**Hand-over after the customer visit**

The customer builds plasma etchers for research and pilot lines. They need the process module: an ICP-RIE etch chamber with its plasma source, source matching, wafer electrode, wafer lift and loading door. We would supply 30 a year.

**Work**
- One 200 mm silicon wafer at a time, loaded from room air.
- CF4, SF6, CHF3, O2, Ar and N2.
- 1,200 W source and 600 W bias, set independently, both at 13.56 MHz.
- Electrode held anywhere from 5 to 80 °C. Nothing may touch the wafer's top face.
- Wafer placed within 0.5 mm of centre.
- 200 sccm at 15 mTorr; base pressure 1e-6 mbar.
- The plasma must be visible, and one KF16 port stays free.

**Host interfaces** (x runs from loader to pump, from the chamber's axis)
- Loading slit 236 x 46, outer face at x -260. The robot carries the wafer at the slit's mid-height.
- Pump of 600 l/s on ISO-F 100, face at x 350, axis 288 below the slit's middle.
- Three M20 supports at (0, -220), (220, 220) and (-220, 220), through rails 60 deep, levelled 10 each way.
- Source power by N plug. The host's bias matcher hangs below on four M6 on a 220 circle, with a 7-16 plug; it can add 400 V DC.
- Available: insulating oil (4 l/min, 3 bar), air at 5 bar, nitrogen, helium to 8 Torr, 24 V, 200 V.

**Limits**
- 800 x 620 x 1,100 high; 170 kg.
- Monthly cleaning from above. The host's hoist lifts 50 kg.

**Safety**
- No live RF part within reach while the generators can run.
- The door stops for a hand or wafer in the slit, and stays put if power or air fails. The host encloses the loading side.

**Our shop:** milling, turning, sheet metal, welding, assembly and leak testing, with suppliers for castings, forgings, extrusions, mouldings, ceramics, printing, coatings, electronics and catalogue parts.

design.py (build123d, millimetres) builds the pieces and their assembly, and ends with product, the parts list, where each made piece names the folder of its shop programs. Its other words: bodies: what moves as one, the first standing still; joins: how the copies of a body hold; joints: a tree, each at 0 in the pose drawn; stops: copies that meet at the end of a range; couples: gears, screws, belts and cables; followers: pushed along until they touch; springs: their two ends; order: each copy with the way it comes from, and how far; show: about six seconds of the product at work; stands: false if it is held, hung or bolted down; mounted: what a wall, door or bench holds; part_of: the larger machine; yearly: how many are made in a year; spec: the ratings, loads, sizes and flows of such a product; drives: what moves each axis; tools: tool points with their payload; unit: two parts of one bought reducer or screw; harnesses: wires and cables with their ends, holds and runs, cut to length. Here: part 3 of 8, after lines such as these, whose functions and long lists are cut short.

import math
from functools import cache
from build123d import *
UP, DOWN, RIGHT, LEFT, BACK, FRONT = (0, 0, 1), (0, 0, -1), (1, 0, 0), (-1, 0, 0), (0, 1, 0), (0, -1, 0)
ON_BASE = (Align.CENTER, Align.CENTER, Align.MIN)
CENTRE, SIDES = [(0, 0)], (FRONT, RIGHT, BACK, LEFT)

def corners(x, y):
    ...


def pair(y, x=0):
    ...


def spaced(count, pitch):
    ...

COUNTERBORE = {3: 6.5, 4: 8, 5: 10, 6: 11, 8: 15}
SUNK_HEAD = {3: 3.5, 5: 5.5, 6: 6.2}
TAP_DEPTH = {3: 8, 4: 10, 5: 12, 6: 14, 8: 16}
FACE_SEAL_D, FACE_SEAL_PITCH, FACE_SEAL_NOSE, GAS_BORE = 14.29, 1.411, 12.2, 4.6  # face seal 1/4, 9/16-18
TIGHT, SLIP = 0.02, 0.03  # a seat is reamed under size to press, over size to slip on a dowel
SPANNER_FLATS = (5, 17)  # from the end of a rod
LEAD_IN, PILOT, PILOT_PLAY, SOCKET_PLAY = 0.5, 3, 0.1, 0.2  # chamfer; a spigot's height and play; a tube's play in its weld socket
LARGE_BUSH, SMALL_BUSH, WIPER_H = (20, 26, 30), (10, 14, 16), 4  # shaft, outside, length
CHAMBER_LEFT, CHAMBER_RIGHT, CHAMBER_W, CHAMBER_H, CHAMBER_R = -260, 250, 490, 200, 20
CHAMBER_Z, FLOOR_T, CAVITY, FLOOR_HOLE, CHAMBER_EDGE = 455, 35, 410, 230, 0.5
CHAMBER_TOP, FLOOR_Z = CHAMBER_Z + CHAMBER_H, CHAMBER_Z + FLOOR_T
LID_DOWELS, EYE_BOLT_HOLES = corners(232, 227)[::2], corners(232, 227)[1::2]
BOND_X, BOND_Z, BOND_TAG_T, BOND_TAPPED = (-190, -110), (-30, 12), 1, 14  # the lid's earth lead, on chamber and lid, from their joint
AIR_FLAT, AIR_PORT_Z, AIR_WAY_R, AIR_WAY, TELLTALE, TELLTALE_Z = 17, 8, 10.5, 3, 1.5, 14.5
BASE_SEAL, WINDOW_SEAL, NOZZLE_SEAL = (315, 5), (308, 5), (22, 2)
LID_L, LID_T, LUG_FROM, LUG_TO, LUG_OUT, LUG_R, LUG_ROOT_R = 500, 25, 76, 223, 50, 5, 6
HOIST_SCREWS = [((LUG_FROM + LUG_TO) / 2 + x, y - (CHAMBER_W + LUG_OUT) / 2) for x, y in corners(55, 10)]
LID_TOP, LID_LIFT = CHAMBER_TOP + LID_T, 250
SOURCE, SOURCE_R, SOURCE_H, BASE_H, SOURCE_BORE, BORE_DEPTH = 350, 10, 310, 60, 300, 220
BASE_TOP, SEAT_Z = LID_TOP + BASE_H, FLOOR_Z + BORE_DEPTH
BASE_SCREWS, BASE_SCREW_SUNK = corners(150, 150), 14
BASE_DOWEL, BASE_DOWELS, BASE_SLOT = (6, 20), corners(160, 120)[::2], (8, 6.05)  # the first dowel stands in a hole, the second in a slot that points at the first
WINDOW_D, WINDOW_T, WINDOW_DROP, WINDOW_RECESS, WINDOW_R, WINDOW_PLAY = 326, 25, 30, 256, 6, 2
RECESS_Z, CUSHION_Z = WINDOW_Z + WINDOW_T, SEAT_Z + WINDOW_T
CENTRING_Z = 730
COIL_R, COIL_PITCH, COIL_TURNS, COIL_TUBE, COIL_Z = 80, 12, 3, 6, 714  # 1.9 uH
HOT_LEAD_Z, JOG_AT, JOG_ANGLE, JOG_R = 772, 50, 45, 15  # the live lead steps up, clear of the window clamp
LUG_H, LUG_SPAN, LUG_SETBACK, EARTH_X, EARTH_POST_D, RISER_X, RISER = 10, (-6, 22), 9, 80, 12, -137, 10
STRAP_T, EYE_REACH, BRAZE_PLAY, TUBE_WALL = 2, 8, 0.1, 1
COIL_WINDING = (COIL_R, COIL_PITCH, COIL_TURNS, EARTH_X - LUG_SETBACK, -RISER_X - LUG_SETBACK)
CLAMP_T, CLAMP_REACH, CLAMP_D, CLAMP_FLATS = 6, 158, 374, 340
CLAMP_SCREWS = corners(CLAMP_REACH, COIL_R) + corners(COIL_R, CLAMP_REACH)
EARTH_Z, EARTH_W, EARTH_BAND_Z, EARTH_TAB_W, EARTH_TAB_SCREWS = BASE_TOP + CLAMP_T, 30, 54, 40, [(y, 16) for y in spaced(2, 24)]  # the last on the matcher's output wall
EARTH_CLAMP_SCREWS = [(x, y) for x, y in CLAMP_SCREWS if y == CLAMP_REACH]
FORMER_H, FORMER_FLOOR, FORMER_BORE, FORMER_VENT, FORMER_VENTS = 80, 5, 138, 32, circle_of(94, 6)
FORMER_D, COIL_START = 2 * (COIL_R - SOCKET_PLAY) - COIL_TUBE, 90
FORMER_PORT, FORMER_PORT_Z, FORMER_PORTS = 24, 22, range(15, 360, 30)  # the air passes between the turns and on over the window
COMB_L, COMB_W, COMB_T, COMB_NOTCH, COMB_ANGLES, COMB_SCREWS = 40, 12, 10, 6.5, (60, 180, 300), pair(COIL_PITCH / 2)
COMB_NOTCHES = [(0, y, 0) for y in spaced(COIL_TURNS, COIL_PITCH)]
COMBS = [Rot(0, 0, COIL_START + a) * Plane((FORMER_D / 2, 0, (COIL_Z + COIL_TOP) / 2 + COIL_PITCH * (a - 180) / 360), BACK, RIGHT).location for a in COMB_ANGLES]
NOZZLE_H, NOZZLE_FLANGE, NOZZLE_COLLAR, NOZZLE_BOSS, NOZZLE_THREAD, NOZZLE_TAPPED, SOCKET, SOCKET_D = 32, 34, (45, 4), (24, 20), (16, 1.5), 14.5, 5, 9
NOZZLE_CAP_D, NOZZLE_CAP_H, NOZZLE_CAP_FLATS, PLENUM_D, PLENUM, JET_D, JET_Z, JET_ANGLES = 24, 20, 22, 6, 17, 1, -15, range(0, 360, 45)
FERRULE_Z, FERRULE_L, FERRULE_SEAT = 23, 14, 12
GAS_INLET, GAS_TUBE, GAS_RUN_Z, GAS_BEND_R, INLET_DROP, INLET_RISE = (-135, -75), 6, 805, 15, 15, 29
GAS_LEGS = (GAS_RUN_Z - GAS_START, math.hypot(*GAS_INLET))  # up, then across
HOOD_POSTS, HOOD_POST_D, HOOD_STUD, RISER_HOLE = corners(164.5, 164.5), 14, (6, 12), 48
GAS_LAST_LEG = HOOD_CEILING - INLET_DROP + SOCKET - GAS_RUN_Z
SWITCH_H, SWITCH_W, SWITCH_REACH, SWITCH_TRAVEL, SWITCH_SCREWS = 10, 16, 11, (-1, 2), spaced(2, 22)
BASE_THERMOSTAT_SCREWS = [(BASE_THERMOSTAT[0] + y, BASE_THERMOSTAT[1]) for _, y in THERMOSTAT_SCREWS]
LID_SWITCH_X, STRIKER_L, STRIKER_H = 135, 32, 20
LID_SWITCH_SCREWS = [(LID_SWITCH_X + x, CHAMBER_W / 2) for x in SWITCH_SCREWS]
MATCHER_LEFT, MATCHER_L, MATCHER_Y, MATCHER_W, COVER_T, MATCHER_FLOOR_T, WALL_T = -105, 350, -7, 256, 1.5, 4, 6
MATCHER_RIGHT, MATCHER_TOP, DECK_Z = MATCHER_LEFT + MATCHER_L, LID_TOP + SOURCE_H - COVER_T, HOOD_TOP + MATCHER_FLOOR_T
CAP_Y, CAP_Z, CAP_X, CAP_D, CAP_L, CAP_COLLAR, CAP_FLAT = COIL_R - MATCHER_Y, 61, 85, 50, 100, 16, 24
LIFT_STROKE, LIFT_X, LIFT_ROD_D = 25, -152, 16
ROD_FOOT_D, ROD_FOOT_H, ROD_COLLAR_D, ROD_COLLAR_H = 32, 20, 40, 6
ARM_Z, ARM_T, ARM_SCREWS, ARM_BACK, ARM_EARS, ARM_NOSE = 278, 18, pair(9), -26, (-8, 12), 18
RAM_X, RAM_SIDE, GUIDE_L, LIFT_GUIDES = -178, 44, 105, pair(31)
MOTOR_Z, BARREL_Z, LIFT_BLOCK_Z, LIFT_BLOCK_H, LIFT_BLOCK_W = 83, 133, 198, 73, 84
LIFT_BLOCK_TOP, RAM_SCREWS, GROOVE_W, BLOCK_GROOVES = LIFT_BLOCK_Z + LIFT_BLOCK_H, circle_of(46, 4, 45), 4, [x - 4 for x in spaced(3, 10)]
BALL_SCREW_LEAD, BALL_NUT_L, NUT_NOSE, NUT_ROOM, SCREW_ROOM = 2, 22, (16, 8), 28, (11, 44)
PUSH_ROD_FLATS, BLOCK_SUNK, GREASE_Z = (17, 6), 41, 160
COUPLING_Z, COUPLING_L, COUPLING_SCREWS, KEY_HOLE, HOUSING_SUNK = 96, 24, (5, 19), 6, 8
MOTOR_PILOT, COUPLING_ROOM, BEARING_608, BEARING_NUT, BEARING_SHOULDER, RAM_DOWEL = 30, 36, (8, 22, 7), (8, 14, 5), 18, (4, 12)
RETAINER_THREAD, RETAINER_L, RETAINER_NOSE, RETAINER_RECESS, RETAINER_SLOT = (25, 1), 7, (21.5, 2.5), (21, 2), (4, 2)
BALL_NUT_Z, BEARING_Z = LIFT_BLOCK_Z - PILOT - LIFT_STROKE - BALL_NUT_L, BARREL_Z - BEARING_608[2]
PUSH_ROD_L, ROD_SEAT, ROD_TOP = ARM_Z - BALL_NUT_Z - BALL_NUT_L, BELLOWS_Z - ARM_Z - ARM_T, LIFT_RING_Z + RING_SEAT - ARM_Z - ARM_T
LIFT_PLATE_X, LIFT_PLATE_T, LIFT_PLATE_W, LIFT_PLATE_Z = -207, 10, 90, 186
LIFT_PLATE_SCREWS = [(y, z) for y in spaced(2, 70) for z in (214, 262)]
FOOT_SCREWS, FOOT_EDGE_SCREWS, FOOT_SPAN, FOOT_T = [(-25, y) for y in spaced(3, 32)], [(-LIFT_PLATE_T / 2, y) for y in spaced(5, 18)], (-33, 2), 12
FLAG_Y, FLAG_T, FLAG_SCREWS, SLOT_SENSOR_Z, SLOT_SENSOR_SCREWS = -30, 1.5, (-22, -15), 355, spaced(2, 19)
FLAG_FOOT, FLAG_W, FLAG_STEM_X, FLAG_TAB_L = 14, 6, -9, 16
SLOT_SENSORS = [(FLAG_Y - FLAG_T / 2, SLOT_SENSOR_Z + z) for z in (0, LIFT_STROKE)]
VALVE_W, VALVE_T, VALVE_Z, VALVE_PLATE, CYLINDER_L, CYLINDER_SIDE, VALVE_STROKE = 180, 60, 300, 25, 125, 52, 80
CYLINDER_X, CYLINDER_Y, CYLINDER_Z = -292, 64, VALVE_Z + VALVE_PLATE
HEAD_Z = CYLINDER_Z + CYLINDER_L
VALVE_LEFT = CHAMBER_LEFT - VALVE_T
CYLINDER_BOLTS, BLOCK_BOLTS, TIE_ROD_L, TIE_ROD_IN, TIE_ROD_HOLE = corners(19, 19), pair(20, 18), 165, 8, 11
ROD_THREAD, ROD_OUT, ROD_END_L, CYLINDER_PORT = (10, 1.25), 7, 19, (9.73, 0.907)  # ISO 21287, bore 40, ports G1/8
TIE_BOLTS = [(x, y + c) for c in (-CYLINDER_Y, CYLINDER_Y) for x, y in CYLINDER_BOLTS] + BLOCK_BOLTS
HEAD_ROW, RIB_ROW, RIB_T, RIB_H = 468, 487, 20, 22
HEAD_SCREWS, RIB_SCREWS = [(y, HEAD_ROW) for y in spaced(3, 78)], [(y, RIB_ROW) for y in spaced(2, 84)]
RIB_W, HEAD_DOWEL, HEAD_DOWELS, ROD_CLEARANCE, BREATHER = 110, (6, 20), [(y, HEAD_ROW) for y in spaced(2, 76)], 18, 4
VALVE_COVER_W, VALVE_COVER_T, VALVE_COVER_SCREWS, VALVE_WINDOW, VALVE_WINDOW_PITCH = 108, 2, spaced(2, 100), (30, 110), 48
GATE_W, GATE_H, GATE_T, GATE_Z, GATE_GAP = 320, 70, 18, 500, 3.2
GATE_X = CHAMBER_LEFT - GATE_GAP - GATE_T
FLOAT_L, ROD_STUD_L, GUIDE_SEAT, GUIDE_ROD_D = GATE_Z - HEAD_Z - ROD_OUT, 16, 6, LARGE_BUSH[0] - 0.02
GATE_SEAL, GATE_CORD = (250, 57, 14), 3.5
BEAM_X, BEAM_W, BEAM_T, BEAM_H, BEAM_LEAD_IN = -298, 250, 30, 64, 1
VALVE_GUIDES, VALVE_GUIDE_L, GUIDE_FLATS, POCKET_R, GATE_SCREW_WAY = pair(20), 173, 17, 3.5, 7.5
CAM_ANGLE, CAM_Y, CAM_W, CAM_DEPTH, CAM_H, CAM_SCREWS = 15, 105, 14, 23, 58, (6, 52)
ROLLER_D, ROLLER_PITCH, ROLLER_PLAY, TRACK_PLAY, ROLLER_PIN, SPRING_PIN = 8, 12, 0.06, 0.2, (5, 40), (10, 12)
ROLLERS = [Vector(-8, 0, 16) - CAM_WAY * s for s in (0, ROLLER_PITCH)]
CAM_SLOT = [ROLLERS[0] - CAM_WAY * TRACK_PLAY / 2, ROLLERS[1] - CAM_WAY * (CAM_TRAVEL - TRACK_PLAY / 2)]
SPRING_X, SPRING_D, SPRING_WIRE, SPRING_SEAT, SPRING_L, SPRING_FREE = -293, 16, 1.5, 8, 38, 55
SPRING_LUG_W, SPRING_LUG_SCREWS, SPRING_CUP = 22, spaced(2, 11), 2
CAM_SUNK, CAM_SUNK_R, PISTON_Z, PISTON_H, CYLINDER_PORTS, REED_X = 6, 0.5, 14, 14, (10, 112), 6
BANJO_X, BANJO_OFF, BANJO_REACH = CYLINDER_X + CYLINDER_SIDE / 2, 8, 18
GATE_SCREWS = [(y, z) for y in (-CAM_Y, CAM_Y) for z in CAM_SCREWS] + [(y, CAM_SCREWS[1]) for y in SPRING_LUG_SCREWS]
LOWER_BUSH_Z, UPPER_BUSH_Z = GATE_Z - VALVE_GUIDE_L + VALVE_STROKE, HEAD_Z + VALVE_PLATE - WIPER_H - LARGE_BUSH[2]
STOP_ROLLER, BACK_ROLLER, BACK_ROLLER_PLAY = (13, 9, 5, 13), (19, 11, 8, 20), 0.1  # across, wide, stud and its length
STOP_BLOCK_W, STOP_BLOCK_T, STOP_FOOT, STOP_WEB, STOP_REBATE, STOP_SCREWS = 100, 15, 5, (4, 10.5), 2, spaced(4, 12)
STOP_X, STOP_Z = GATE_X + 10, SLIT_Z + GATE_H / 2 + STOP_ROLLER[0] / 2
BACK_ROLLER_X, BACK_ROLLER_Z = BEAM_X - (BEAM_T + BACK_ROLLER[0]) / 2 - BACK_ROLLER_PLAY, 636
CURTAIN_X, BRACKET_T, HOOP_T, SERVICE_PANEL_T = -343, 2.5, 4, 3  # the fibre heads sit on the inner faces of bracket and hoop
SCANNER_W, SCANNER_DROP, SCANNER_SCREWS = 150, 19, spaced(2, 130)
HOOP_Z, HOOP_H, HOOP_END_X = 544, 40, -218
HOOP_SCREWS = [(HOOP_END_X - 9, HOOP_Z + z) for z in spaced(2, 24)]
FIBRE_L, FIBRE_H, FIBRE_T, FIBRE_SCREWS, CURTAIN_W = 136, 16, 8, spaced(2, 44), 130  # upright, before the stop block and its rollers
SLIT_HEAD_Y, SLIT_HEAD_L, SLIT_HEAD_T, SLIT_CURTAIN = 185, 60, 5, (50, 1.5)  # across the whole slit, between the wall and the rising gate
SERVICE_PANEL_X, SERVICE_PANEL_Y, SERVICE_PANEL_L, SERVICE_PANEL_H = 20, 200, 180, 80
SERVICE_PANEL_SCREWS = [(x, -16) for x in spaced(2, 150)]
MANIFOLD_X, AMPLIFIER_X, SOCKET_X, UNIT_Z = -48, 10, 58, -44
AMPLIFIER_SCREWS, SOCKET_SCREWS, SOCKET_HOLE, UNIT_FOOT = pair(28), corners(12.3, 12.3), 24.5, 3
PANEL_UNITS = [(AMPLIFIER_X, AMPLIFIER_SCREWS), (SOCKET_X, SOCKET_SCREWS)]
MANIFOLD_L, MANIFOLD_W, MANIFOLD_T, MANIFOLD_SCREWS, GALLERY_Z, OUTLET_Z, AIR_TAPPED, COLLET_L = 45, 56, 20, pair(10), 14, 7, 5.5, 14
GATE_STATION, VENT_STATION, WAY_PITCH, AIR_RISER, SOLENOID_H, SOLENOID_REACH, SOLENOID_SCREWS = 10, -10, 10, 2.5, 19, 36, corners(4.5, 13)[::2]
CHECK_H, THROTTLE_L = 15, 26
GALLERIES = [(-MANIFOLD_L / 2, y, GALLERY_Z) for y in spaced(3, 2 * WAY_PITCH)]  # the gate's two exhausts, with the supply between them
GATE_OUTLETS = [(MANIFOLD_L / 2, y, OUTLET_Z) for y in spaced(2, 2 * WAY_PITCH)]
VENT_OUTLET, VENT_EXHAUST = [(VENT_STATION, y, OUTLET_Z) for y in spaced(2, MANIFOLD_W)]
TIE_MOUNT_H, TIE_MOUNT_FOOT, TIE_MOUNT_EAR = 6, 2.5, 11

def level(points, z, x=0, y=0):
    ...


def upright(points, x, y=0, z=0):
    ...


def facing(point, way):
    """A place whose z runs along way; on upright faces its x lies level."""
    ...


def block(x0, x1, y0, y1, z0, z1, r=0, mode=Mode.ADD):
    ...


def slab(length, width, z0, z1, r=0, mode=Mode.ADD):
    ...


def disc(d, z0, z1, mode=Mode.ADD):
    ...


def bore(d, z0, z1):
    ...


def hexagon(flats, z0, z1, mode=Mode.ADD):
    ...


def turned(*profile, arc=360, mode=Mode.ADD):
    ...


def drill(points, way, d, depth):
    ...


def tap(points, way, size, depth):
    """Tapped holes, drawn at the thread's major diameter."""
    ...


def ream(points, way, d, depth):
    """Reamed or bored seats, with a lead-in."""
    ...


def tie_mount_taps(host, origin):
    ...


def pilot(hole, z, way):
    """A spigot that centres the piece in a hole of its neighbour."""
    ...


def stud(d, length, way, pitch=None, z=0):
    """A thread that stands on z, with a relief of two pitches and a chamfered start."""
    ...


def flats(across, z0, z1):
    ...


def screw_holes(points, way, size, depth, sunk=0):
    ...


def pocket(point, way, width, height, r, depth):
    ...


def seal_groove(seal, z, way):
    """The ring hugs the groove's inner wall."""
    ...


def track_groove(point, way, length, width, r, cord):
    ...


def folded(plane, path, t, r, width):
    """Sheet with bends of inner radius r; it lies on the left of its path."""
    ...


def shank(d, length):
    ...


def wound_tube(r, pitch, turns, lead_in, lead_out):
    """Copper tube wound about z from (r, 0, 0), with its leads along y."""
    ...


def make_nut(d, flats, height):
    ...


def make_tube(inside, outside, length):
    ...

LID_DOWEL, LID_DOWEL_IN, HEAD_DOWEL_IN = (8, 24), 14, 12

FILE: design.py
def make_lift_arm():
    reach, (ear_from, ear_to), ear = LIFT_X - RAM_X, ARM_EARS, -LIFT_BLOCK_W / 2
    with BuildPart() as arm:
        with BuildSketch() as plan:
            Polygon((ARM_BACK, FLAG_Y), (ear_from, FLAG_Y), (ear_from, ear), (ear_to, ear), (ear_to, -ARM_NOSE), (reach + ARM_NOSE, -ARM_NOSE), (reach + ARM_NOSE, 0), (ARM_BACK, 0), align=None)
            mirror(about=Plane.XZ)
            fillet([v for v in plan.vertices() if v.X == ARM_BACK or abs(v.Y) == -ear], 3)
            fillet([v for v in plan.vertices() if (v.X, -abs(v.Y)) in ((ear_from, FLAG_Y), (ear_to, -ARM_NOSE))], POCKET_R)
            fillet(plan.vertices().group_by(Axis.X)[-1], ROD_FOOT_D / 2)
        extrude(amount=ARM_T, dir=UP)
        screw_holes(level(CENTRE, ARM_T), DOWN, 6, ARM_T, SUNK_HEAD[6])
        screw_holes(level(LIFT_GUIDES, ARM_T), DOWN, 5, ARM_T, SUNK_HEAD[5])
        screw_holes(level(ARM_SCREWS, 0, reach), UP, 5, ARM_T, SUNK_HEAD[5])
        tap([(x, FLAG_Y, ARM_T / 2) for x in FLAG_SCREWS], BACK, 3, TAP_DEPTH[3])
    return arm.part


def make_lift_flag():
    tab, heel, back = SLOT_SENSOR_Z - ARM_Z - ARM_T / 2, ARM_EARS[0] - POCKET_R, FLAG_STEM_X + FLAG_W
    foot, knee = FLAG_FOOT / 2, ARM_T / 2 + 2
    with BuildPart() as flag:
        with BuildSketch():
            Polygon((ARM_BACK, -foot), (heel, -foot), (heel, knee), (back, knee + back - heel), (back, tab), (FLAG_STEM_X, tab), (FLAG_STEM_X, foot + FLAG_STEM_X - ARM_BACK), (ARM_BACK, foot), align=None)
            with Locations((back - FLAG_TAB_L / 2, tab)):
                Rectangle(FLAG_TAB_L, FLAG_W)
        extrude(amount=FLAG_T)
        screw_holes([(x, 0, 0) for x in FLAG_SCREWS], UP, 3, FLAG_T)
    return flag.part


@cache
def make_lift_guide_rod():
    with BuildPart() as rod:
        disc(SMALL_BUSH[0], -GUIDE_L, 0)
        chamfer(rod.edges().filter_by(GeomType.CIRCLE), LEAD_IN)
        tap(level(CENTRE, 0), DOWN, 5, TAP_DEPTH[5])
    return rod.part


def make_push_rod():
    core, neck, (room, deep) = (NUT_NOSE[0] - 1) / 2, NUT_NOSE[1] + 4, SCREW_ROOM
    with BuildPart() as rod:
        disc(LARGE_BUSH[0], 0, PUSH_ROD_L)
        chamfer(rod.edges().filter_by(GeomType.CIRCLE), LEAD_IN)
        tap(level(CENTRE, 0), UP, NUT_NOSE[0], NUT_NOSE[1] + 2)
        turned((0, 0), (core, 0), (core, neck), (0, neck + core), mode=Mode.SUBTRACT)
        turned((0, 0), (room / 2, 0), (room / 2, deep), (0, deep + 0.3 * room), mode=Mode.SUBTRACT)
        flats(PUSH_ROD_FLATS[0], PUSH_ROD_L - PUSH_ROD_FLATS[1], PUSH_ROD_L)
        tap(level(CENTRE, PUSH_ROD_L), DOWN, 6, TAP_DEPTH[6])
    return rod.part


def make_lift_block():
    left = LIFT_PLATE_X - RAM_X
    with BuildPart() as guide:
        block(left, RAM_SIDE / 2, -LIFT_BLOCK_W / 2, LIFT_BLOCK_W / 2, 0, LIFT_BLOCK_H, 2)
        pilot(NUT_ROOM, 0, DOWN)
        with Locations(*[(x, y, 0) for x in BLOCK_GROOVES for y in spaced(2, LIFT_BLOCK_W)]):  # switch grooves
            Box(GROOVE_W, GROOVE_W, LIFT_BLOCK_H, align=ON_BASE, mode=Mode.SUBTRACT)
        bore(LARGE_BUSH[0] + 1, -PILOT, LIFT_BLOCK_H)
        ream(level(CENTRE, LIFT_BLOCK_H), DOWN, LARGE_BUSH[1] - TIGHT, WIPER_H + LARGE_BUSH[2])
        ream(level(LIFT_GUIDES, LIFT_BLOCK_H), DOWN, SMALL_BUSH[1] - TIGHT, LIFT_BLOCK_H)
        screw_holes(level(RAM_SCREWS, LIFT_BLOCK_H), DOWN, 4, LIFT_BLOCK_H, BLOCK_SUNK)
        tap(upright(LIFT_PLATE_SCREWS, left, z=-LIFT_BLOCK_Z), RIGHT, 5, TAP_DEPTH[5])
    return guide.part


def make_lift_barrel():
    height = LIFT_BLOCK_Z - BARREL_Z
    with BuildPart() as barrel:
        slab(RAM_SIDE, RAM_SIDE, 0, height, 6)
        with Locations(*level(pair(RAM_SIDE / 2), 0)):  # switch grooves
            Box(GROOVE_W, GROOVE_W, height, align=ON_BASE, mode=Mode.SUBTRACT)
        bore(BEARING_SHOULDER, 0, height)
        ream(level(CENTRE, height), DOWN, NUT_ROOM, LIFT_BLOCK_Z - BALL_NUT_Z)
        tap(level(RAM_SCREWS, height), DOWN, 4, TAP_DEPTH[4])
        tap(level(RAM_SCREWS[::2], 0), UP, 4, TAP_DEPTH[4])
        ream(level(RAM_SCREWS[1::2], 0), UP, RAM_DOWEL[0] + SLIP, RAM_DOWEL[1] / 2 + 1)
        tap([(0, 0, GREASE_Z - BARREL_Z)], RIGHT, 6, RAM_SIDE)  # with the claws up, the screw is greased through this
    return barrel.part


def make_motor_housing():
    height, (d, pitch), seat = BARREL_Z - MOTOR_Z, RETAINER_THREAD, BEARING_Z - MOTOR_Z
    core = d - pitch
    with BuildPart() as housing:
        slab(RAM_SIDE, RAM_SIDE, 0, height, 3)
        ream(level(CENTRE, 0), UP, MOTOR_PILOT, COUPLING_ROOM)
        tap(level(CENTRE, 0), UP, d, seat - 2 * pitch)
        turned((0, 0), (core / 2, 0), (core / 2, seat), (0, seat + 0.3 * core), mode=Mode.SUBTRACT)
        ream(level(CENTRE, height), DOWN, *BEARING_608[1:])
        ream(level(RAM_SCREWS[1::2], height), DOWN, RAM_DOWEL[0] - TIGHT, RAM_DOWEL[1] / 2)
        screw_holes(level(RAM_SCREWS[::2], 0), UP, 4, height, HOUSING_SUNK)
        tap(level(RAM_SCREWS[1::2], 0), UP, 4, TAP_DEPTH[4])
        drill([(0, 0, COUPLING_Z + z - MOTOR_Z) for z in COUPLING_SCREWS], BACK, KEY_HOLE, RAM_SIDE)
    return housing.part


def make_bearing_retainer():
    """A slotted ring nut that clamps the bearing's outer ring against the barrel"""
    (d, pitch), (nose, nose_l), (recess, recess_l), (slot, slot_l) = RETAINER_THREAD, RETAINER_NOSE, RETAINER_RECESS, RETAINER_SLOT
    with BuildPart() as retainer:
        disc(d, 0, RETAINER_L - nose_l)
        chamfer(retainer.edges().sort_by(Axis.Z)[-1], 0.7 * pitch)
        disc(nose, 0, RETAINER_L)
        bore(BEARING_SHOULDER, 0, RETAINER_L)
        bore(recess, 0, recess_l)
        slab(2 * d, slot, 0, slot_l, mode=Mode.SUBTRACT)
    return retainer.part


def make_lift_plate():
    height = CHAMBER_Z - FOOT_T - LIFT_PLATE_Z
    with BuildPart() as plate:
        block(-LIFT_PLATE_T, 0, -LIFT_PLATE_W / 2, LIFT_PLATE_W / 2, 0, height)
        screw_holes(upright(LIFT_PLATE_SCREWS, -LIFT_PLATE_T, z=-LIFT_PLATE_Z), RIGHT, 5, LIFT_PLATE_T, SUNK_HEAD[5])
        tap(level(FOOT_EDGE_SCREWS, height), DOWN, 5, TAP_DEPTH[5])
        tap([(0, y + s, z - LIFT_PLATE_Z) for y, z in SLOT_SENSORS for s in SLOT_SENSOR_SCREWS], LEFT, 3, 6)
        for holes in tie_mount_taps("lift plate", (LIFT_PLATE_X, 0, LIFT_PLATE_Z)):
            tap(*holes)
    return plate.part


def make_lift_foot():
    with BuildPart() as foot:
        block(*FOOT_SPAN, -LIFT_PLATE_W / 2, LIFT_PLATE_W / 2, -FOOT_T, 0)
        screw_holes(level(FOOT_SCREWS, 0), DOWN, 6, FOOT_T)
        screw_holes(level(FOOT_EDGE_SCREWS, 0), DOWN, 5, FOOT_T, SUNK_HEAD[5])
    return foot.part


def make_lift_motor_case():
    with BuildPart() as case:
        slab(40, 40, -MOTOR_Z, -6)
        with Locations(*level(corners(17, 17), -MOTOR_Z)):
            Box(10, 10, MOTOR_Z, align=ON_BASE, mode=Mode.SUBTRACT)
        slab(42, 42, -49, -48, mode=Mode.SUBTRACT)
        disc(34, -49, -48)
        slab(40, 40, -6, 0, 2)
        disc(MOTOR_PILOT - 0.03, 0, 2.5)
        block(20, 34, -8, 8, -48, -28, 3)  # power and brake socket
        block(20, 32, -8, 8, -78, -54, 3)  # encoder socket
        bore(8.1, -30, 2.5)
        screw_holes(level(RAM_SCREWS[1::2], 0), DOWN, 4, 6)
    return case.part


@cache
def make_unit_shaft(d, inside, outside):
    """The shaft of a bought motor, capacitor or potentiometer, which leaves its case at z = 0."""
    with BuildPart() as shaft:
        disc(d, -inside, outside)
        chamfer(shaft.edges().sort_by(Axis.Z)[-1], 0.4)
    return shaft.part


@cache
def make_coupling(first, second):
    with BuildPart() as coupling:
        disc(20, 0, COUPLING_L)
        bore(first, 0, COUPLING_L / 2 + 0.5)
        bore(second, 0, COUPLING_L)
        drill([(0, 0, z) for z in COUPLING_SCREWS], BACK, 3, 10)
    return coupling.part


def make_ball_screw():
    with BuildPart() as screw:
        disc(10, 0, 77)
        disc(12, 0, 4)
        disc(8, -12, 0)
        disc(6, -24, 0)
    return screw.part


def make_bearing_nut():
    """Its set screw presses a brass pad on the thread."""
    _, across, height = BEARING_NUT
    with BuildPart() as nut:
        add(make_nut(*BEARING_NUT))
        drill([(0, across / 2, height / 2)], FRONT, 1.5, 1.5)
    return nut.part


def make_ball_nut():
    with BuildPart() as nut:
        disc(24, 0, BALL_NUT_L)
        flats(22, *SPANNER_FLATS)
        disc(NUT_NOSE[0], 0, BALL_NUT_L + NUT_NOSE[1])
        bore(10.1, 0, BALL_NUT_L + NUT_NOSE[1])
    return nut.part


@cache
def make_slot_sensor():
    with BuildPart() as sensor:
        slab(25, 7, 0, 3, 2)
        slab(13, 7, 0, 18)
        slab(5, 7, 8, 18, mode=Mode.SUBTRACT)
        screw_holes([(x, 0, 0) for x in SLOT_SENSOR_SCREWS], UP, 3, 3)
    return sensor.part


# Gate valve; head, foot and block are laid out from the line of the cylinders

def valve_plate():
    block(VALVE_LEFT - CYLINDER_X, CHAMBER_LEFT - CYLINDER_X, -VALVE_W / 2, VALVE_W / 2, 0, VALVE_PLATE, 2)


def make_valve_head():
    wall = CHAMBER_LEFT - CYLINDER_X
    with BuildPart() as head:
        valve_plate()
        block(wall - RIB_T, wall, -RIB_W / 2, RIB_W / 2, VALVE_PLATE, VALVE_PLATE + RIB_H, 2)
        drill(level(pair(CYLINDER_Y), 0), UP, ROD_CLEARANCE, VALVE_PLATE)
        ream(level(VALVE_GUIDES, VALVE_PLATE, BEAM_X - CYLINDER_X), DOWN, LARGE_BUSH[1] - TIGHT, VALVE_PLATE)
        ream(upright(HEAD_DOWELS, wall, z=-HEAD_Z), LEFT, HEAD_DOWEL[0] + SLIP, HEAD_DOWEL[1] - HEAD_DOWEL_IN + 1)
        tap(level(TIE_BOLTS, 0), UP, 5, TIE_ROD_IN + 1)
        screw_holes(upright(HEAD_SCREWS, wall - VALVE_T, z=-HEAD_Z), RIGHT, 6, VALVE_T, SUNK_HEAD[6])
        screw_holes(upright(RIB_SCREWS, wall, z=-HEAD_Z), LEFT, 8, RIB_T)
    return head.part


def make_valve_foot():
    with BuildPart() as foot:
        valve_plate()
        screw_holes(level(TIE_BOLTS, 0), UP, 5, VALVE_PLATE)
        drill(level(VALVE_GUIDES, 0, BEAM_X - CYLINDER_X), UP, BREATHER, VALVE_PLATE)
    return foot.part


def make_valve_block():
    guides = level(VALVE_GUIDES, CYLINDER_L, BEAM_X - CYLINDER_X)
    with BuildPart() as guide:
        slab(CYLINDER_SIDE, 2 * CYLINDER_Y - CYLINDER_SIDE - 1, 0, CYLINDER_L)
        drill(guides, DOWN, LARGE_BUSH[0] + 1, CYLINDER_L)
        ream(guides, DOWN, LARGE_BUSH[1] - TIGHT, HEAD_Z - LOWER_BUSH_Z)
        ream(guides, DOWN, LARGE_BUSH[1] + SLIP, HEAD_Z - UPPER_BUSH_Z + 1)  # the head's bushes slip in here, and set the block in line
        drill(level(BLOCK_BOLTS, 0), UP, TIE_ROD_HOLE, CYLINDER_L)
        tap([(-CYLINDER_SIDE / 2, 0, CYLINDER_L / 2 + z) for z in VALVE_COVER_SCREWS], RIGHT, 4, TAP_DEPTH[4])
    return guide.part


def make_valve_cover():
    with BuildPart() as cover:
        with BuildSketch():
            RectangleRounded(VALVE_COVER_W, CYLINDER_L - 2, 3)
            with GridLocations(VALVE_WINDOW_PITCH, 0, 2, 1):
                RectangleRounded(*VALVE_WINDOW, 3, mode=Mode.SUBTRACT)
        extrude(amount=VALVE_COVER_T)
        screw_holes([(0, z, 0) for z in VALVE_COVER_SCREWS], UP, 4, VALVE_COVER_T)
    return cover.part

@cache
def make_cylinder_barrel():
    with BuildPart() as barrel:
        slab(CYLINDER_SIDE, CYLINDER_SIDE, 0, CYLINDER_L, 7)
        with Locations(*level(corners(REED_X, CYLINDER_SIDE / 2), 0)):  # switch grooves
            Box(4, 8, CYLINDER_L, align=ON_BASE, mode=Mode.SUBTRACT)
        bore(40.1, PISTON_Z, PISTON_Z + PISTON_H + VALVE_STROKE)
        bore(16.1, PISTON_Z, CYLINDER_L)
        screw_holes(level(CYLINDER_BOLTS, 0), UP, 5, CYLINDER_L)
        bore(22, CYLINDER_PORTS[0] - 3, CYLINDER_PORTS[1] + 3)
        drill([(0, 0, z) for z in CYLINDER_PORTS], RIGHT, 5, CYLINDER_SIDE)
        tap([(CYLINDER_SIDE / 2, 0, z) for z in CYLINDER_PORTS], LEFT, CYLINDER_PORT[0], AIR_TAPPED)
    return barrel.part


@cache
def make_cylinder_rod():
    shoulder = CYLINDER_L + ROD_OUT
    with BuildPart() as rod:
        disc(40, PISTON_Z, PISTON_Z + PISTON_H)
        disc(16, PISTON_Z, shoulder)
        flats(14, shoulder - 6, shoulder)
        disc(ROD_THREAD[0], shoulder, shoulder + ROD_END_L)
    return rod.part


@cache
def make_floating_joint():
    """Its stud floats in its head, which keeps side loads off the piston rod"""
    with BuildPart() as coupler:
        disc(16, 0, FLOAT_L)
        disc(24, FLOAT_L - 22, FLOAT_L - 8)
        flats(14, FLOAT_L - 8, FLOAT_L)
        disc(ROD_THREAD[0], FLOAT_L, FLOAT_L + ROD_STUD_L)
        tap(level(CENTRE, 0), UP, ROD_THREAD[0], ROD_END_L + 2)
    return coupler.part


@cache
def make_reed_switch():
    with BuildPart() as switch:
        Box(4, 4, 22)
    return switch.part


@cache
def make_valve_guide_rod():
    with BuildPart() as rod:
        disc(GUIDE_ROD_D, -VALVE_GUIDE_L, GUIDE_SEAT)
        chamfer(rod.edges().sort_by(Axis.Z)[0], 1)
        stud(ROD_THREAD[0], ROD_STUD_L, UP, ROD_THREAD[1], GUIDE_SEAT)
        flats(GUIDE_FLATS, *(-z for z in SPANNER_FLATS[::-1]))
    return rod.part


@cache
def make_banjo(d, length, body, across, *outlets):
    """Push-in banjo fitting for hose of 4; it swivels on its hollow screw."""
    with BuildPart() as banjo:
        disc(body, 0, BANJO_OFF + 5)
        hexagon(across, BANJO_OFF + 5, BANJO_OFF + 8)
        shank(d, length)
        with Locations(*[facing((0, 0, BANJO_OFF), way) for way in outlets]):
            Cylinder(4.5, BANJO_REACH, align=ON_BASE)
        bore(3, -length, BANJO_OFF + 2)
        for way in outlets:
            drill([(0, 0, BANJO_OFF)], way, 2.5, BANJO_REACH)
    return banjo.part


ROLLER_SEATS = [([(GATE_X - BEAM_X + p.X, -way[1] * BEAM_W / 2, p.Z) for p in ROLLERS], way, ROLLER_PIN[0] - TIGHT, ROLLER_PIN[1]) for way in (BACK, FRONT)]


def make_gate_beam():
    lug_top = CAM_H + 3
    with BuildPart() as beam:
        slab(BEAM_T, BEAM_W, 0, BEAM_H, 2)
        chamfer(beam.edges().group_by(Axis.Z)[-1], BEAM_LEAD_IN)
        for y in (-CAM_Y, CAM_Y):  # cam pockets
            pocket((BEAM_T / 2, y, 0), LEFT, CAM_W + 0.2, 2 * (CAM_H + POCKET_R), POCKET_R, CAM_DEPTH)
        for seats in ROLLER_SEATS:
            ream(*seats)
        pocket((BEAM_T / 2, 0, (SPRING_SEAT + lug_top) / 2), LEFT, SPRING_LUG_W + 2, lug_top - SPRING_SEAT, POCKET_R, CAM_DEPTH)
        ream([(SPRING_X - BEAM_X, 0, 0)], UP, SPRING_PIN[0] - TIGHT, SPRING_SEAT)
        ream(level(VALVE_GUIDES, 0), UP, LARGE_BUSH[0], GUIDE_SEAT)  # these seats, not the threads, place the guide rods
        tap(level(VALVE_GUIDES, GUIDE_SEAT) + level(pair(CYLINDER_Y), 0, CYLINDER_X - BEAM_X), UP, ROD_THREAD[0], ROD_STUD_L + 3)
        drill(upright(GATE_SCREWS, -BEAM_T / 2), RIGHT, GATE_SCREW_WAY, BEAM_T - CAM_DEPTH)  # the gate unscrews through these, for a new seal
    return beam.part


def make_gate():
    with BuildPart() as gate:
        block(0, GATE_T, -GATE_W / 2, GATE_W / 2, 0, GATE_H)
        fillet(gate.edges().filter_by(Axis.X), 8)
        track_groove((GATE_T, 0, GATE_H / 2), LEFT, *GATE_SEAL, GATE_CORD)
        tap(upright(GATE_SCREWS, 0), RIGHT, 4, TAP_DEPTH[4])
    return gate.part


@cache
def make_gate_cam():
    (x0, _, z0), (x1, _, z1) = CAM_SLOT
    with BuildPart() as cam:
        block(-CAM_DEPTH, 0, -CAM_W / 2, CAM_W / 2, 0, CAM_H)
        with BuildSketch(Plane.XZ):
            SlotCenterPoint(((x0 + x1) / 2, (z0 + z1) / 2), (x0, z0), ROLLER_D + TRACK_PLAY)
        extrude(amount=CAM_W, both=True, mode=Mode.SUBTRACT)
        screw_holes([(-CAM_DEPTH, 0, z) for z in CAM_SCREWS], RIGHT, 4, CAM_DEPTH, CAM_SUNK)
        fillet([e for e in cam.edges().filter_by(GeomType.CIRCLE) if e.radius == COUNTERBORE[4] / 2 and e.arc_center.X > 1 - CAM_DEPTH], CAM_SUNK_R)
    return cam.part


def make_cam_roller():
    with BuildPart() as roller:
        disc(ROLLER_D, 0, CAM_W)
        chamfer(roller.edges().filter_by(GeomType.CIRCLE), 0.3)
        bore(ROLLER_PIN[0] + ROLLER_PLAY, 0, CAM_W)
    return roller.part


def make_spring_lug():
    with BuildPart() as lug:
        block(-CAM_DEPTH, 0, -SPRING_LUG_W / 2, SPRING_LUG_W / 2, SPRING_SEAT + SPRING_L - SPRING_CUP, CAM_H)
        drill([(SPRING_X - GATE_X, 0, SPRING_SEAT + SPRING_L)], DOWN, SPRING_D + 1, SPRING_CUP)
        screw_holes([(-CAM_DEPTH, y, CAM_SCREWS[1]) for y in SPRING_LUG_SCREWS], RIGHT, 4, CAM_DEPTH, CAM_SUNK)
    return lug.part


def make_gate_spring():
    return make_tube(SPRING_D - 2 * SPRING_WIRE, SPRING_D, SPRING_L)


def make_stop_block():
    """A bridge over the shut gate: one pair of rollers stops the gate, the other backs the beam against the seal's push"""
    wall, half, (under, top) = CHAMBER_LEFT - BRACKET_T - STOP_X, STOP_BLOCK_W / 2, STOP_WEB
    x, z, leg = BACK_ROLLER_X - STOP_X, BACK_ROLLER_Z - STOP_Z, STOP_BLOCK_T / 2
    with BuildPart() as stop:
        block(x - leg, wall - STOP_REBATE, -half, half, under, top)
        block(wall - STOP_BLOCK_T, wall, -half, half, -STOP_FOOT, top - STOP_REBATE)
        block(x - leg, x + leg, -half, half, z - leg, top)
        screw_holes([(wall, y, 0) for y in STOP_SCREWS], LEFT, 4, STOP_BLOCK_T)
        for y, way in ((-half, BACK), (half, FRONT)):
            for at, (*_, d, length) in (((0, y, 0), STOP_ROLLER), ((x, y, z), BACK_ROLLER)):
                tap([at], way, d, length + 2)
    return stop.part


@cache
def make_cam_follower(across, wide, d, length):
    with BuildPart() as roller:
        disc(across, 0.5, wide + 0.5)
        disc(d + 4, 0, wide + 1)
        shank(d, length)
        hexagon(math.ceil(d / 2), wide - 2, wide + 1, Mode.SUBTRACT)
    return roller.part


# Scanner bracket, sensor hoop and service panel

def make_scanner_bracket():
    reach, row = CURTAIN_X - BRACKET_T - CHAMBER_LEFT, STOP_Z - CHAMBER_TOP
    with BuildPart() as bracket:
        folded(Plane.XZ.offset(-SCANNER_W / 2), [(0, -SCANNER_DROP), (0, 0), (reach, 0), (reach, -SCANNER_DROP)], BRACKET_T, BRACKET_T, SCANNER_W)
        screw_holes([(0, y, row) for y in SCANNER_SCREWS + STOP_SCREWS], LEFT, 4, BRACKET_T)
        screw_holes([(reach, y, row) for y in FIBRE_SCREWS], RIGHT, 3, BRACKET_T)
    return bracket.part


def make_sensor_hoop():
    side, end = CHAMBER_W / 2 + HOOP_T, HOOP_END_X - CURTAIN_X
    with BuildPart() as hoop:
        folded(Plane.XY.offset(-HOOP_H / 2), [(end, side), (-HOOP_T, side), (-HOOP_T, -side), (end, -side)], HOOP_T, HOOP_T, HOOP_H)
        screw_holes([(x - CURTAIN_X, -side, z - HOOP_Z) for x, z in HOOP_SCREWS], BACK, 4, 2 * side)
        screw_holes([(0, y, 0) for y in FIBRE_SCREWS], LEFT, 3, HOOP_T)
    return hoop.part


@cache
def make_fibre_head():
    with BuildPart() as head:
        slab(FIBRE_L, FIBRE_H, 0, FIBRE_T, 1)
        pocket((0, FIBRE_H / 2, FIBRE_T / 2), FRONT, CURTAIN_W, 3, 1, 0.5)
        drill([(x, 0, 0) for x in FIBRE_SCREWS], UP, 3, FIBRE_T)
    return head.part


@cache
def make_slit_head():
    with BuildPart() as head:
        slab(SLIT_HEAD_L, FIBRE_H, 0, SLIT_HEAD_T, 1)
        pocket((0, FIBRE_H / 2, SLIT_HEAD_T / 2), FRONT, *SLIT_CURTAIN, 0.5, 0.5)
        screw_holes([(x, 0, 0) for x in FIBRE_SCREWS], UP, 3, SLIT_HEAD_T)
    return head.part


def on_service_panel(x, points, out=0):
    return [(x + u, out, UNIT_Z + v) for u, v in points]


def make_service_panel():
    with BuildPart() as panel:
        folded(Plane.YZ.offset(-SERVICE_PANEL_L / 2), [(0, -SERVICE_PANEL_H), (0, 0), (-26, 0)], SERVICE_PANEL_T, SERVICE_PANEL_T, SERVICE_PANEL_L)
        screw_holes(level(SERVICE_PANEL_SCREWS, 0), DOWN, 5, SERVICE_PANEL_T)
        tap([p for unit in PANEL_UNITS for p in on_service_panel(*unit)], FRONT, 3, SERVICE_PANEL_T)
        screw_holes(on_service_panel(MANIFOLD_X, MANIFOLD_SCREWS), FRONT, 4, SERVICE_PANEL_T)
        drill(on_service_panel(SOCKET_X, CENTRE), FRONT, SOCKET_HOLE, SERVICE_PANEL_T)
    return panel.part


def make_air_manifold():
    """The vent pilot has an exhaust of its own, so that the gate's exhaust air can't open the vent valve."""
    far, near, along = MANIFOLD_L / 2 + GATE_STATION, MANIFOLD_L / 2 - GATE_STATION, MANIFOLD_W / 2 - WAY_PITCH
    with BuildPart() as manifold:
        slab(MANIFOLD_L, MANIFOLD_W, 0, MANIFOLD_T)
        for ports, way, depth in ((GALLERIES, RIGHT, far), (GATE_OUTLETS, LEFT, near), ([VENT_OUTLET], BACK, along), ([VENT_EXHAUST], FRONT, along)):
            drill(ports, way, AIR_WAY, depth + AIR_WAY / 2)
            tap(ports, way, 5, AIR_TAPPED)
        drill(level([(VENT_STATION, 0), *((GATE_STATION, y) for _, y, _ in GALLERIES)], MANIFOLD_T), DOWN, AIR_RISER, MANIFOLD_T - GALLERY_Z)
        drill(level(corners(GATE_STATION, WAY_PITCH), MANIFOLD_T), DOWN, AIR_RISER, MANIFOLD_T - OUTLET_Z)
        for x in (GATE_STATION, VENT_STATION):
            tap(level(SOLENOID_SCREWS, MANIFOLD_T, x), DOWN, 3, 7)
        tap(level(MANIFOLD_SCREWS, 0), UP, 4, TAP_DEPTH[4])
    return manifold.part


def make_solenoid_valve(ways, coils):
    """A spool valve for a sub-base, with a coil at one end or at both."""
    half = 2.5 * WAY_PITCH
    with BuildPart() as valve:
        slab(16, 2 * half, 0, SOLENOID_H, 1)
        for side in (-1, 1)[:coils]:
            block(-7, 7, *sorted((side * half, side * SOLENOID_REACH)), 1, SOLENOID_H + 2, 1)
            with Locations((0, side * 2 * WAY_PITCH, SOLENOID_H)):  # hand override
                Cylinder(2, 1, align=ON_BASE)
        drill([(0, y, 0) for y in spaced(ways, WAY_PITCH)], UP, AIR_RISER, SOLENOID_H / 2)
        screw_holes(level(SOLENOID_SCREWS, 0), UP, 3, SOLENOID_H)
    return valve.part


def make_pilot_check():
    """A plate under the gate's valve. Its two poppets shut the air in on both sides of the pistons when power or supply fails"""
    with BuildPart() as plate:
        slab(16, MANIFOLD_W, 0, CHECK_H, 1)
        with Locations(*[facing((0, way[1] * MANIFOLD_W / 2, CHECK_H / 2), way) for way in (FRONT, BACK)]):  # buttons that let the air out for service
            Cylinder(2.5, 3, align=ON_BASE)
        drill([(0, y, 0) for y in spaced(5, WAY_PITCH)], UP, AIR_RISER, CHECK_H)
        screw_holes(level(SOLENOID_SCREWS, 0), UP, 3, CHECK_H)
    return plate.part


@cache
def make_air_fitting(length=COLLET_L):
    with BuildPart() as fitting:
        disc(9, 0, length)
        shank(5, 4)
        hexagon(2.5, -4, length, Mode.SUBTRACT)
        bore(4, length - 12, length)
    return fitting.part


@cache
def make_gate_throttle():
    """Between cylinders and pilot check, it meters the air that leaves them, and so sets the gate's speed"""
    with BuildPart() as throttle:
        add(make_air_fitting(THROTTLE_L))
        with Locations(facing((0, 2, THROTTLE_L / 3), BACK)):  # the needle
            Cylinder(3.5, 14, align=ON_BASE)
    return throttle.part


@cache
def make_silencer():
    with BuildPart() as silencer:
        hexagon(8, 0, 3)
        turned((0, 3), (3.8, 3), (3, 10), (0, 10))
        shank(5, 4)
        bore(2.5, -4, 8)
    return silencer.part


def make_fibre_amplifier():
    with BuildPart() as amplifier:
        slab(10, 64, 0, UNIT_FOOT, 2)
        slab(10, 48, 0, 32, 1)
        screw_holes(level(AMPLIFIER_SCREWS, 0), UP, 3, UNIT_FOOT)
    return amplifier.part


@cache
def make_tie_mount():
    with BuildPart() as mount:
        block(-5, 5, -5, TIE_MOUNT_EAR + 5, 0, TIE_MOUNT_FOOT, 2)
        slab(10, 10, 0, TIE_MOUNT_H, 2)
        slab(5, 10, TIE_MOUNT_FOOT, TIE_MOUNT_H - 1.2, mode=Mode.SUBTRACT)
        screw_holes([(0, TIE_MOUNT_EAR, 0)], UP, 3, TIE_MOUNT_FOOT)
    return mount.part


def make_module_socket():
    with BuildPart() as socket:  # MIL-DTL-26482, shell 16
        slab(31, 31, 0, UNIT_FOOT, 3)
        disc(24, -14, 0)
        disc(25.4, 0, 15)
        bore(22, 5, 15)
        screw_holes(level(SOCKET_SCREWS, 0), UP, 3, UNIT_FOOT)
    return socket.part


# Lid and plasma source

def make_lid_plate():
    with BuildPart() as lid:
        with BuildSketch() as plan:
            RectangleRounded(LID_L, CHAMBER_W, CHAMBER_R)
            with Locations(((LUG_FROM + LUG_TO) / 2, -CHAMBER_W / 2)):
                RectangleRounded(LUG_TO - LUG_FROM, 2 * LUG_OUT, LUG_R)
            fillet([v for v in plan.vertices() if abs(v.Y + CHAMBER_W / 2) < 0.001 and LUG_FROM - 1 < v.X < LUG_TO + 1], LUG_ROOT_R)
        extrude(amount=LID_T)
        bore(SOURCE_BORE, 0, LID_T)
        seal_groove(BASE_SEAL, LID_T, DOWN)
        tap(level(BASE_SCREWS, LID_T), DOWN, 8, TAP_DEPTH[8])
        ream(level(BASE_DOWELS, LID_T), DOWN, BASE_DOWEL[0] - TIGHT, BASE_DOWEL[1] / 2)
        ream(level(LID_DOWELS, 0), UP, LID_DOWEL[0] + SOCKET_PLAY, LID_DOWEL[1] - LID_DOWEL_IN + 2)
        tap(level(HOIST_SCREWS, 0), UP, 8, TAP_DEPTH[8])  # for the hoist's arm
        tap(level(LID_SWITCH_SCREWS, STRIKER_H / 2), FRONT, 3, TAP_DEPTH[3])
        tap([(BOND_X[1], CHAMBER_W / 2, BOND_Z[1])], FRONT, 5, BOND_TAPPED)
    return lid.part


def make_lid_striker():
    """Presses the lid's interlock switch"""
    with BuildPart() as striker:
        block(-STRIKER_L / 2, STRIKER_L / 2, 0, SWITCH_H, 0, STRIKER_H)
        screw_holes([(x, 0, STRIKER_H / 2) for x in SWITCH_SCREWS], BACK, 3, SWITCH_H)
    return striker.part


def make_source_base():
    seat, dowel_room = SEAT_Z - LID_TOP, BASE_DOWEL[1] / 2 + 1
    with BuildPart() as base:
        slab(SOURCE, SOURCE, 0, BASE_H, SOURCE_R)
        bore(SOURCE_BORE, 0, BASE_H)
        ream(level(CENTRE, BASE_H), DOWN, WINDOW_D + WINDOW_PLAY, BASE_H - seat)
        seal_groove(WINDOW_SEAL, seat, DOWN)
        screw_holes(level(BASE_SCREWS, BASE_H), DOWN, 8, BASE_H, BASE_SCREW_SUNK)
        ream(level(BASE_DOWELS[:1], 0), UP, BASE_DOWEL[0] + SLIP, dowel_room)
        with BuildSketch(Plane((*BASE_DOWELS[1], 0), Vector(BASE_DOWELS[1]) - Vector(BASE_DOWELS[0]), UP)):
            SlotOverall(*BASE_SLOT)
        extrude(amount=dowel_room, mode=Mode.SUBTRACT)
        tap(level(CLAMP_SCREWS, BASE_H), DOWN, 5, TAP_DEPTH[5])
        tap(level(HOOD_POSTS, BASE_H), DOWN, HOOD_STUD[0], TAP_DEPTH[6])
        tap(upright(BASE_THERMOSTAT_SCREWS, SOURCE / 2, z=-LID_TOP), LEFT, 3, TAP_DEPTH[3])
        for way in SIDES:
            tap([(0, 0, CENTRING_Z - LID_TOP)], way, 6, SOURCE / 2)
    return base.part


def make_window(stock=0):
    """As fired it has stock all round its rim."""
    top = WINDOW_DROP + WINDOW_T + stock
    with BuildPart() as window:
        disc(SOURCE_BORE - 2 * WINDOW_PLAY, 0, WINDOW_DROP)
        disc(WINDOW_D + 2 * stock, WINDOW_DROP - stock, top)
        bore(WINDOW_RECESS, WINDOW_T, top)
        rims = window.edges().filter_by(GeomType.CIRCLE).group_by(Axis.Z)
        fillet(rims[0] + rims[1], WINDOW_R)
        rims = window.edges().filter_by(GeomType.CIRCLE)
        chamfer(rims.sort_by(SortBy.RADIUS)[-2:], LEAD_IN + 2 * stock)
        bore(NOZZLE_THREAD[0] + 1, 0, WINDOW_T)
        seal_groove(NOZZLE_SEAL, WINDOW_T, DOWN)
    return window.part


def make_window_cushion():
    return make_tube(SOURCE_BORE, WINDOW_D, BASE_TOP - CUSHION_Z)


def make_window_clamp():
    with BuildPart() as clamp:
        with BuildSketch():
            Circle(CLAMP_D / 2)
            Rectangle(CLAMP_FLATS, CLAMP_FLATS, mode=Mode.INTERSECT)
            Circle(SOURCE_BORE / 2, mode=Mode.SUBTRACT)
        extrude(amount=CLAMP_T)
        screw_holes(level(CLAMP_SCREWS, 0), UP, 5, CLAMP_T)
    return clamp.part


def make_coil_sleeve():
    with BuildPart() as sleeve:
        disc(FORMER_D, 0, FORMER_H)
        chamfer(sleeve.edges().sort_by(Axis.Z)[-1], 2)
        bore(FORMER_BORE, FORMER_FLOOR, FORMER_H)
        bore(NOZZLE_FLANGE + SOCKET_PLAY, 0, FORMER_FLOOR)
        drill(level(FORMER_VENTS, 0), UP, FORMER_VENT, FORMER_FLOOR)
        with Locations(*[Rot(0, 0, a) * facing((FORMER_D / 2, 0, FORMER_PORT_Z), RIGHT) for a in FORMER_PORTS]):
            Cylinder(FORMER_PORT / 2, FORMER_PORT, mode=Mode.SUBTRACT)
        for comb in COMBS:
            tap(on([Pos(0, 0, -RECESS_Z) * comb], COMB_SCREWS, 0), tuple(-comb.z_axis.direction), 3, FORMER_D - FORMER_BORE)
    return sleeve.part


@cache
def make_coil_comb():
    """Keeps the coil's turns at their pitch"""
    with BuildPart() as comb:
        slab(COMB_W, COMB_L, 0, COMB_T)
        with Locations(*COMB_NOTCHES):
            Box(COMB_W, COMB_NOTCH, COMB_NOTCH, align=ON_BASE, mode=Mode.SUBTRACT)
        screw_holes(level(COMB_SCREWS, 0), UP, 3, COMB_T)
    return comb.part


def make_source_coil():
    return wound_tube(*COIL_WINDING)


@cache
def make_coil_lug():
    with BuildPart() as lug:
        block(*LUG_SPAN, -LUG_H / 2, LUG_H / 2, -LUG_H / 2, LUG_H / 2)
        drill([(LUG_SPAN[1], 0, 0)], LEFT, COIL_TUBE + BRAZE_PLAY, LUG_SPAN[1] - LUG_SETBACK + 1)
        screw_holes(level(CENTRE, LUG_H / 2), DOWN, 5, LUG_H)
    return lug.part


def make_earth_post():
    height = EARTH_Z - COIL_Z - LUG_H / 2
    with BuildPart() as post:
        disc(EARTH_POST_D, 0, height)
        tap(level(CENTRE, 0), UP, 5, height)
    return post.part


def make_earth_strap():
    """The coil's return, in one piece: along the window clamp, up through the hood and onto the matcher's output wall"""
    x, back, eye, knee = MATCHER_LEFT - STRAP_T, CLAMP_FLATS / 2, DECK_Z - EARTH_Z, EARTH_BAND_Z + EARTH_W / 2
    with BuildPart() as strap:
        folded(Plane.XZ.offset(-back), [(x, knee), (x, 0), (EARTH_X, 0)], STRAP_T, STRAP_T, EARTH_W)
        block(EARTH_X - EARTH_W / 2, EARTH_X + EARTH_W / 2, COIL_R - EYE_REACH, back, 0, STRAP_T, 2 * STRAP_T)
        with BuildSketch(Plane.YZ.offset(x)):
            with Locations((COIL_R - EARTH_TAB_W / 2, EARTH_BAND_Z)):
                RectangleRounded(back - COIL_R + EARTH_TAB_W / 2, EARTH_W, 2 * STRAP_T, align=Align.MIN)
                RectangleRounded(EARTH_TAB_W, eye + EARTH_TAB_SCREWS[0][1] + EYE_REACH - EARTH_BAND_Z, 2 * STRAP_T, align=Align.MIN)
        extrude(amount=STRAP_T)
        screw_holes(level([(EARTH_X, COIL_R), *EARTH_CLAMP_SCREWS], 0), UP, 5, STRAP_T)
        screw_holes(upright(EARTH_TAB_SCREWS, x, COIL_R, eye), RIGHT, 5, STRAP_T)
    return strap.part


def make_rf_riser():
    eye = DECK_Z + CAP_Z - HOT_LEAD_Z - LUG_H / 2
    with BuildPart() as riser:
        slab(RISER, RISER, 0, eye + EYE_REACH)
        tap(level(CENTRE, 0), UP, 5, TAP_DEPTH[5])
        screw_holes([(RISER / 2, 0, eye)], LEFT, 5, RISER)
    return riser.part


def make_gas_nozzle():
    d, pitch = NOZZLE_THREAD
    with BuildPart() as nozzle:
        disc(NOZZLE_FLANGE, 0, FORMER_FLOOR)
        disc(NOZZLE_COLLAR[0], FORMER_FLOOR, FORMER_FLOOR + NOZZLE_COLLAR[1])
        disc(NOZZLE_BOSS[0], 0, NOZZLE_BOSS[1])
        disc(SOCKET_D, 0, NOZZLE_H)
        bore(GAS_BORE, 0, NOZZLE_H)
        bore(d - pitch, 0, NOZZLE_TAPPED + 2 * pitch)
        tap(level(CENTRE, 0), UP, d, NOZZLE_TAPPED)
        bore(GAS_TUBE + BRAZE_PLAY, NOZZLE_H - SOCKET, NOZZLE_H)
    return nozzle.part


def make_nozzle_cap(stock=0):
    """Alumina, with a stem through the window, so that no metal meets the plasma. As fired it has stock on its ground seat"""
    top = FERRULE_Z + FERRULE_L
    with BuildPart() as cap:
        disc(NOZZLE_CAP_D, -NOZZLE_CAP_H, 0)
        fillet(cap.edges().sort_by(Axis.Z)[0], NOZZLE_CAP_H - PLENUM)
        flats(NOZZLE_CAP_FLATS, -NOZZLE_CAP_H / 2, 0)
        disc(NOZZLE_THREAD[0], 0, FERRULE_Z)
        disc(FERRULE_SEAT - BRAZE_PLAY + 2 * stock, 0, top)
        bore(PLENUM_D, -PLENUM, top)
        with Locations(*[Rot(0, 0, a) * facing((0, 0, JET_Z), RIGHT) for a in JET_ANGLES]):
            Cylinder(JET_D / 2, NOZZLE_CAP_D, align=ON_BASE, mode=Mode.SUBTRACT)
    return cap.part


def make_nozzle_ferrule():
    """Brazed on the cap's stem, it screws into the nozzle above the window"""
    with BuildPart() as ferrule:
        disc(NOZZLE_THREAD[0], 0, FERRULE_L)
        chamfer(ferrule.edges().sort_by(Axis.Z)[-1], 1)
        bore(FERRULE_SEAT, 0, FERRULE_L)
    return ferrule.part


def make_gas_line():
    rise, run = GAS_LEGS
    with BuildPart() as line:
        with BuildLine(Plane.XZ):
            FilletPolyline((0, 0), (0, rise), (run, rise), (run, rise + GAS_LAST_LEG), radius=GAS_BEND_R)
        with BuildSketch():
            Circle(GAS_TUBE / 2)
            Circle(GAS_TUBE / 2 - TUBE_WALL, mode=Mode.SUBTRACT)
        sweep()
    return line.part
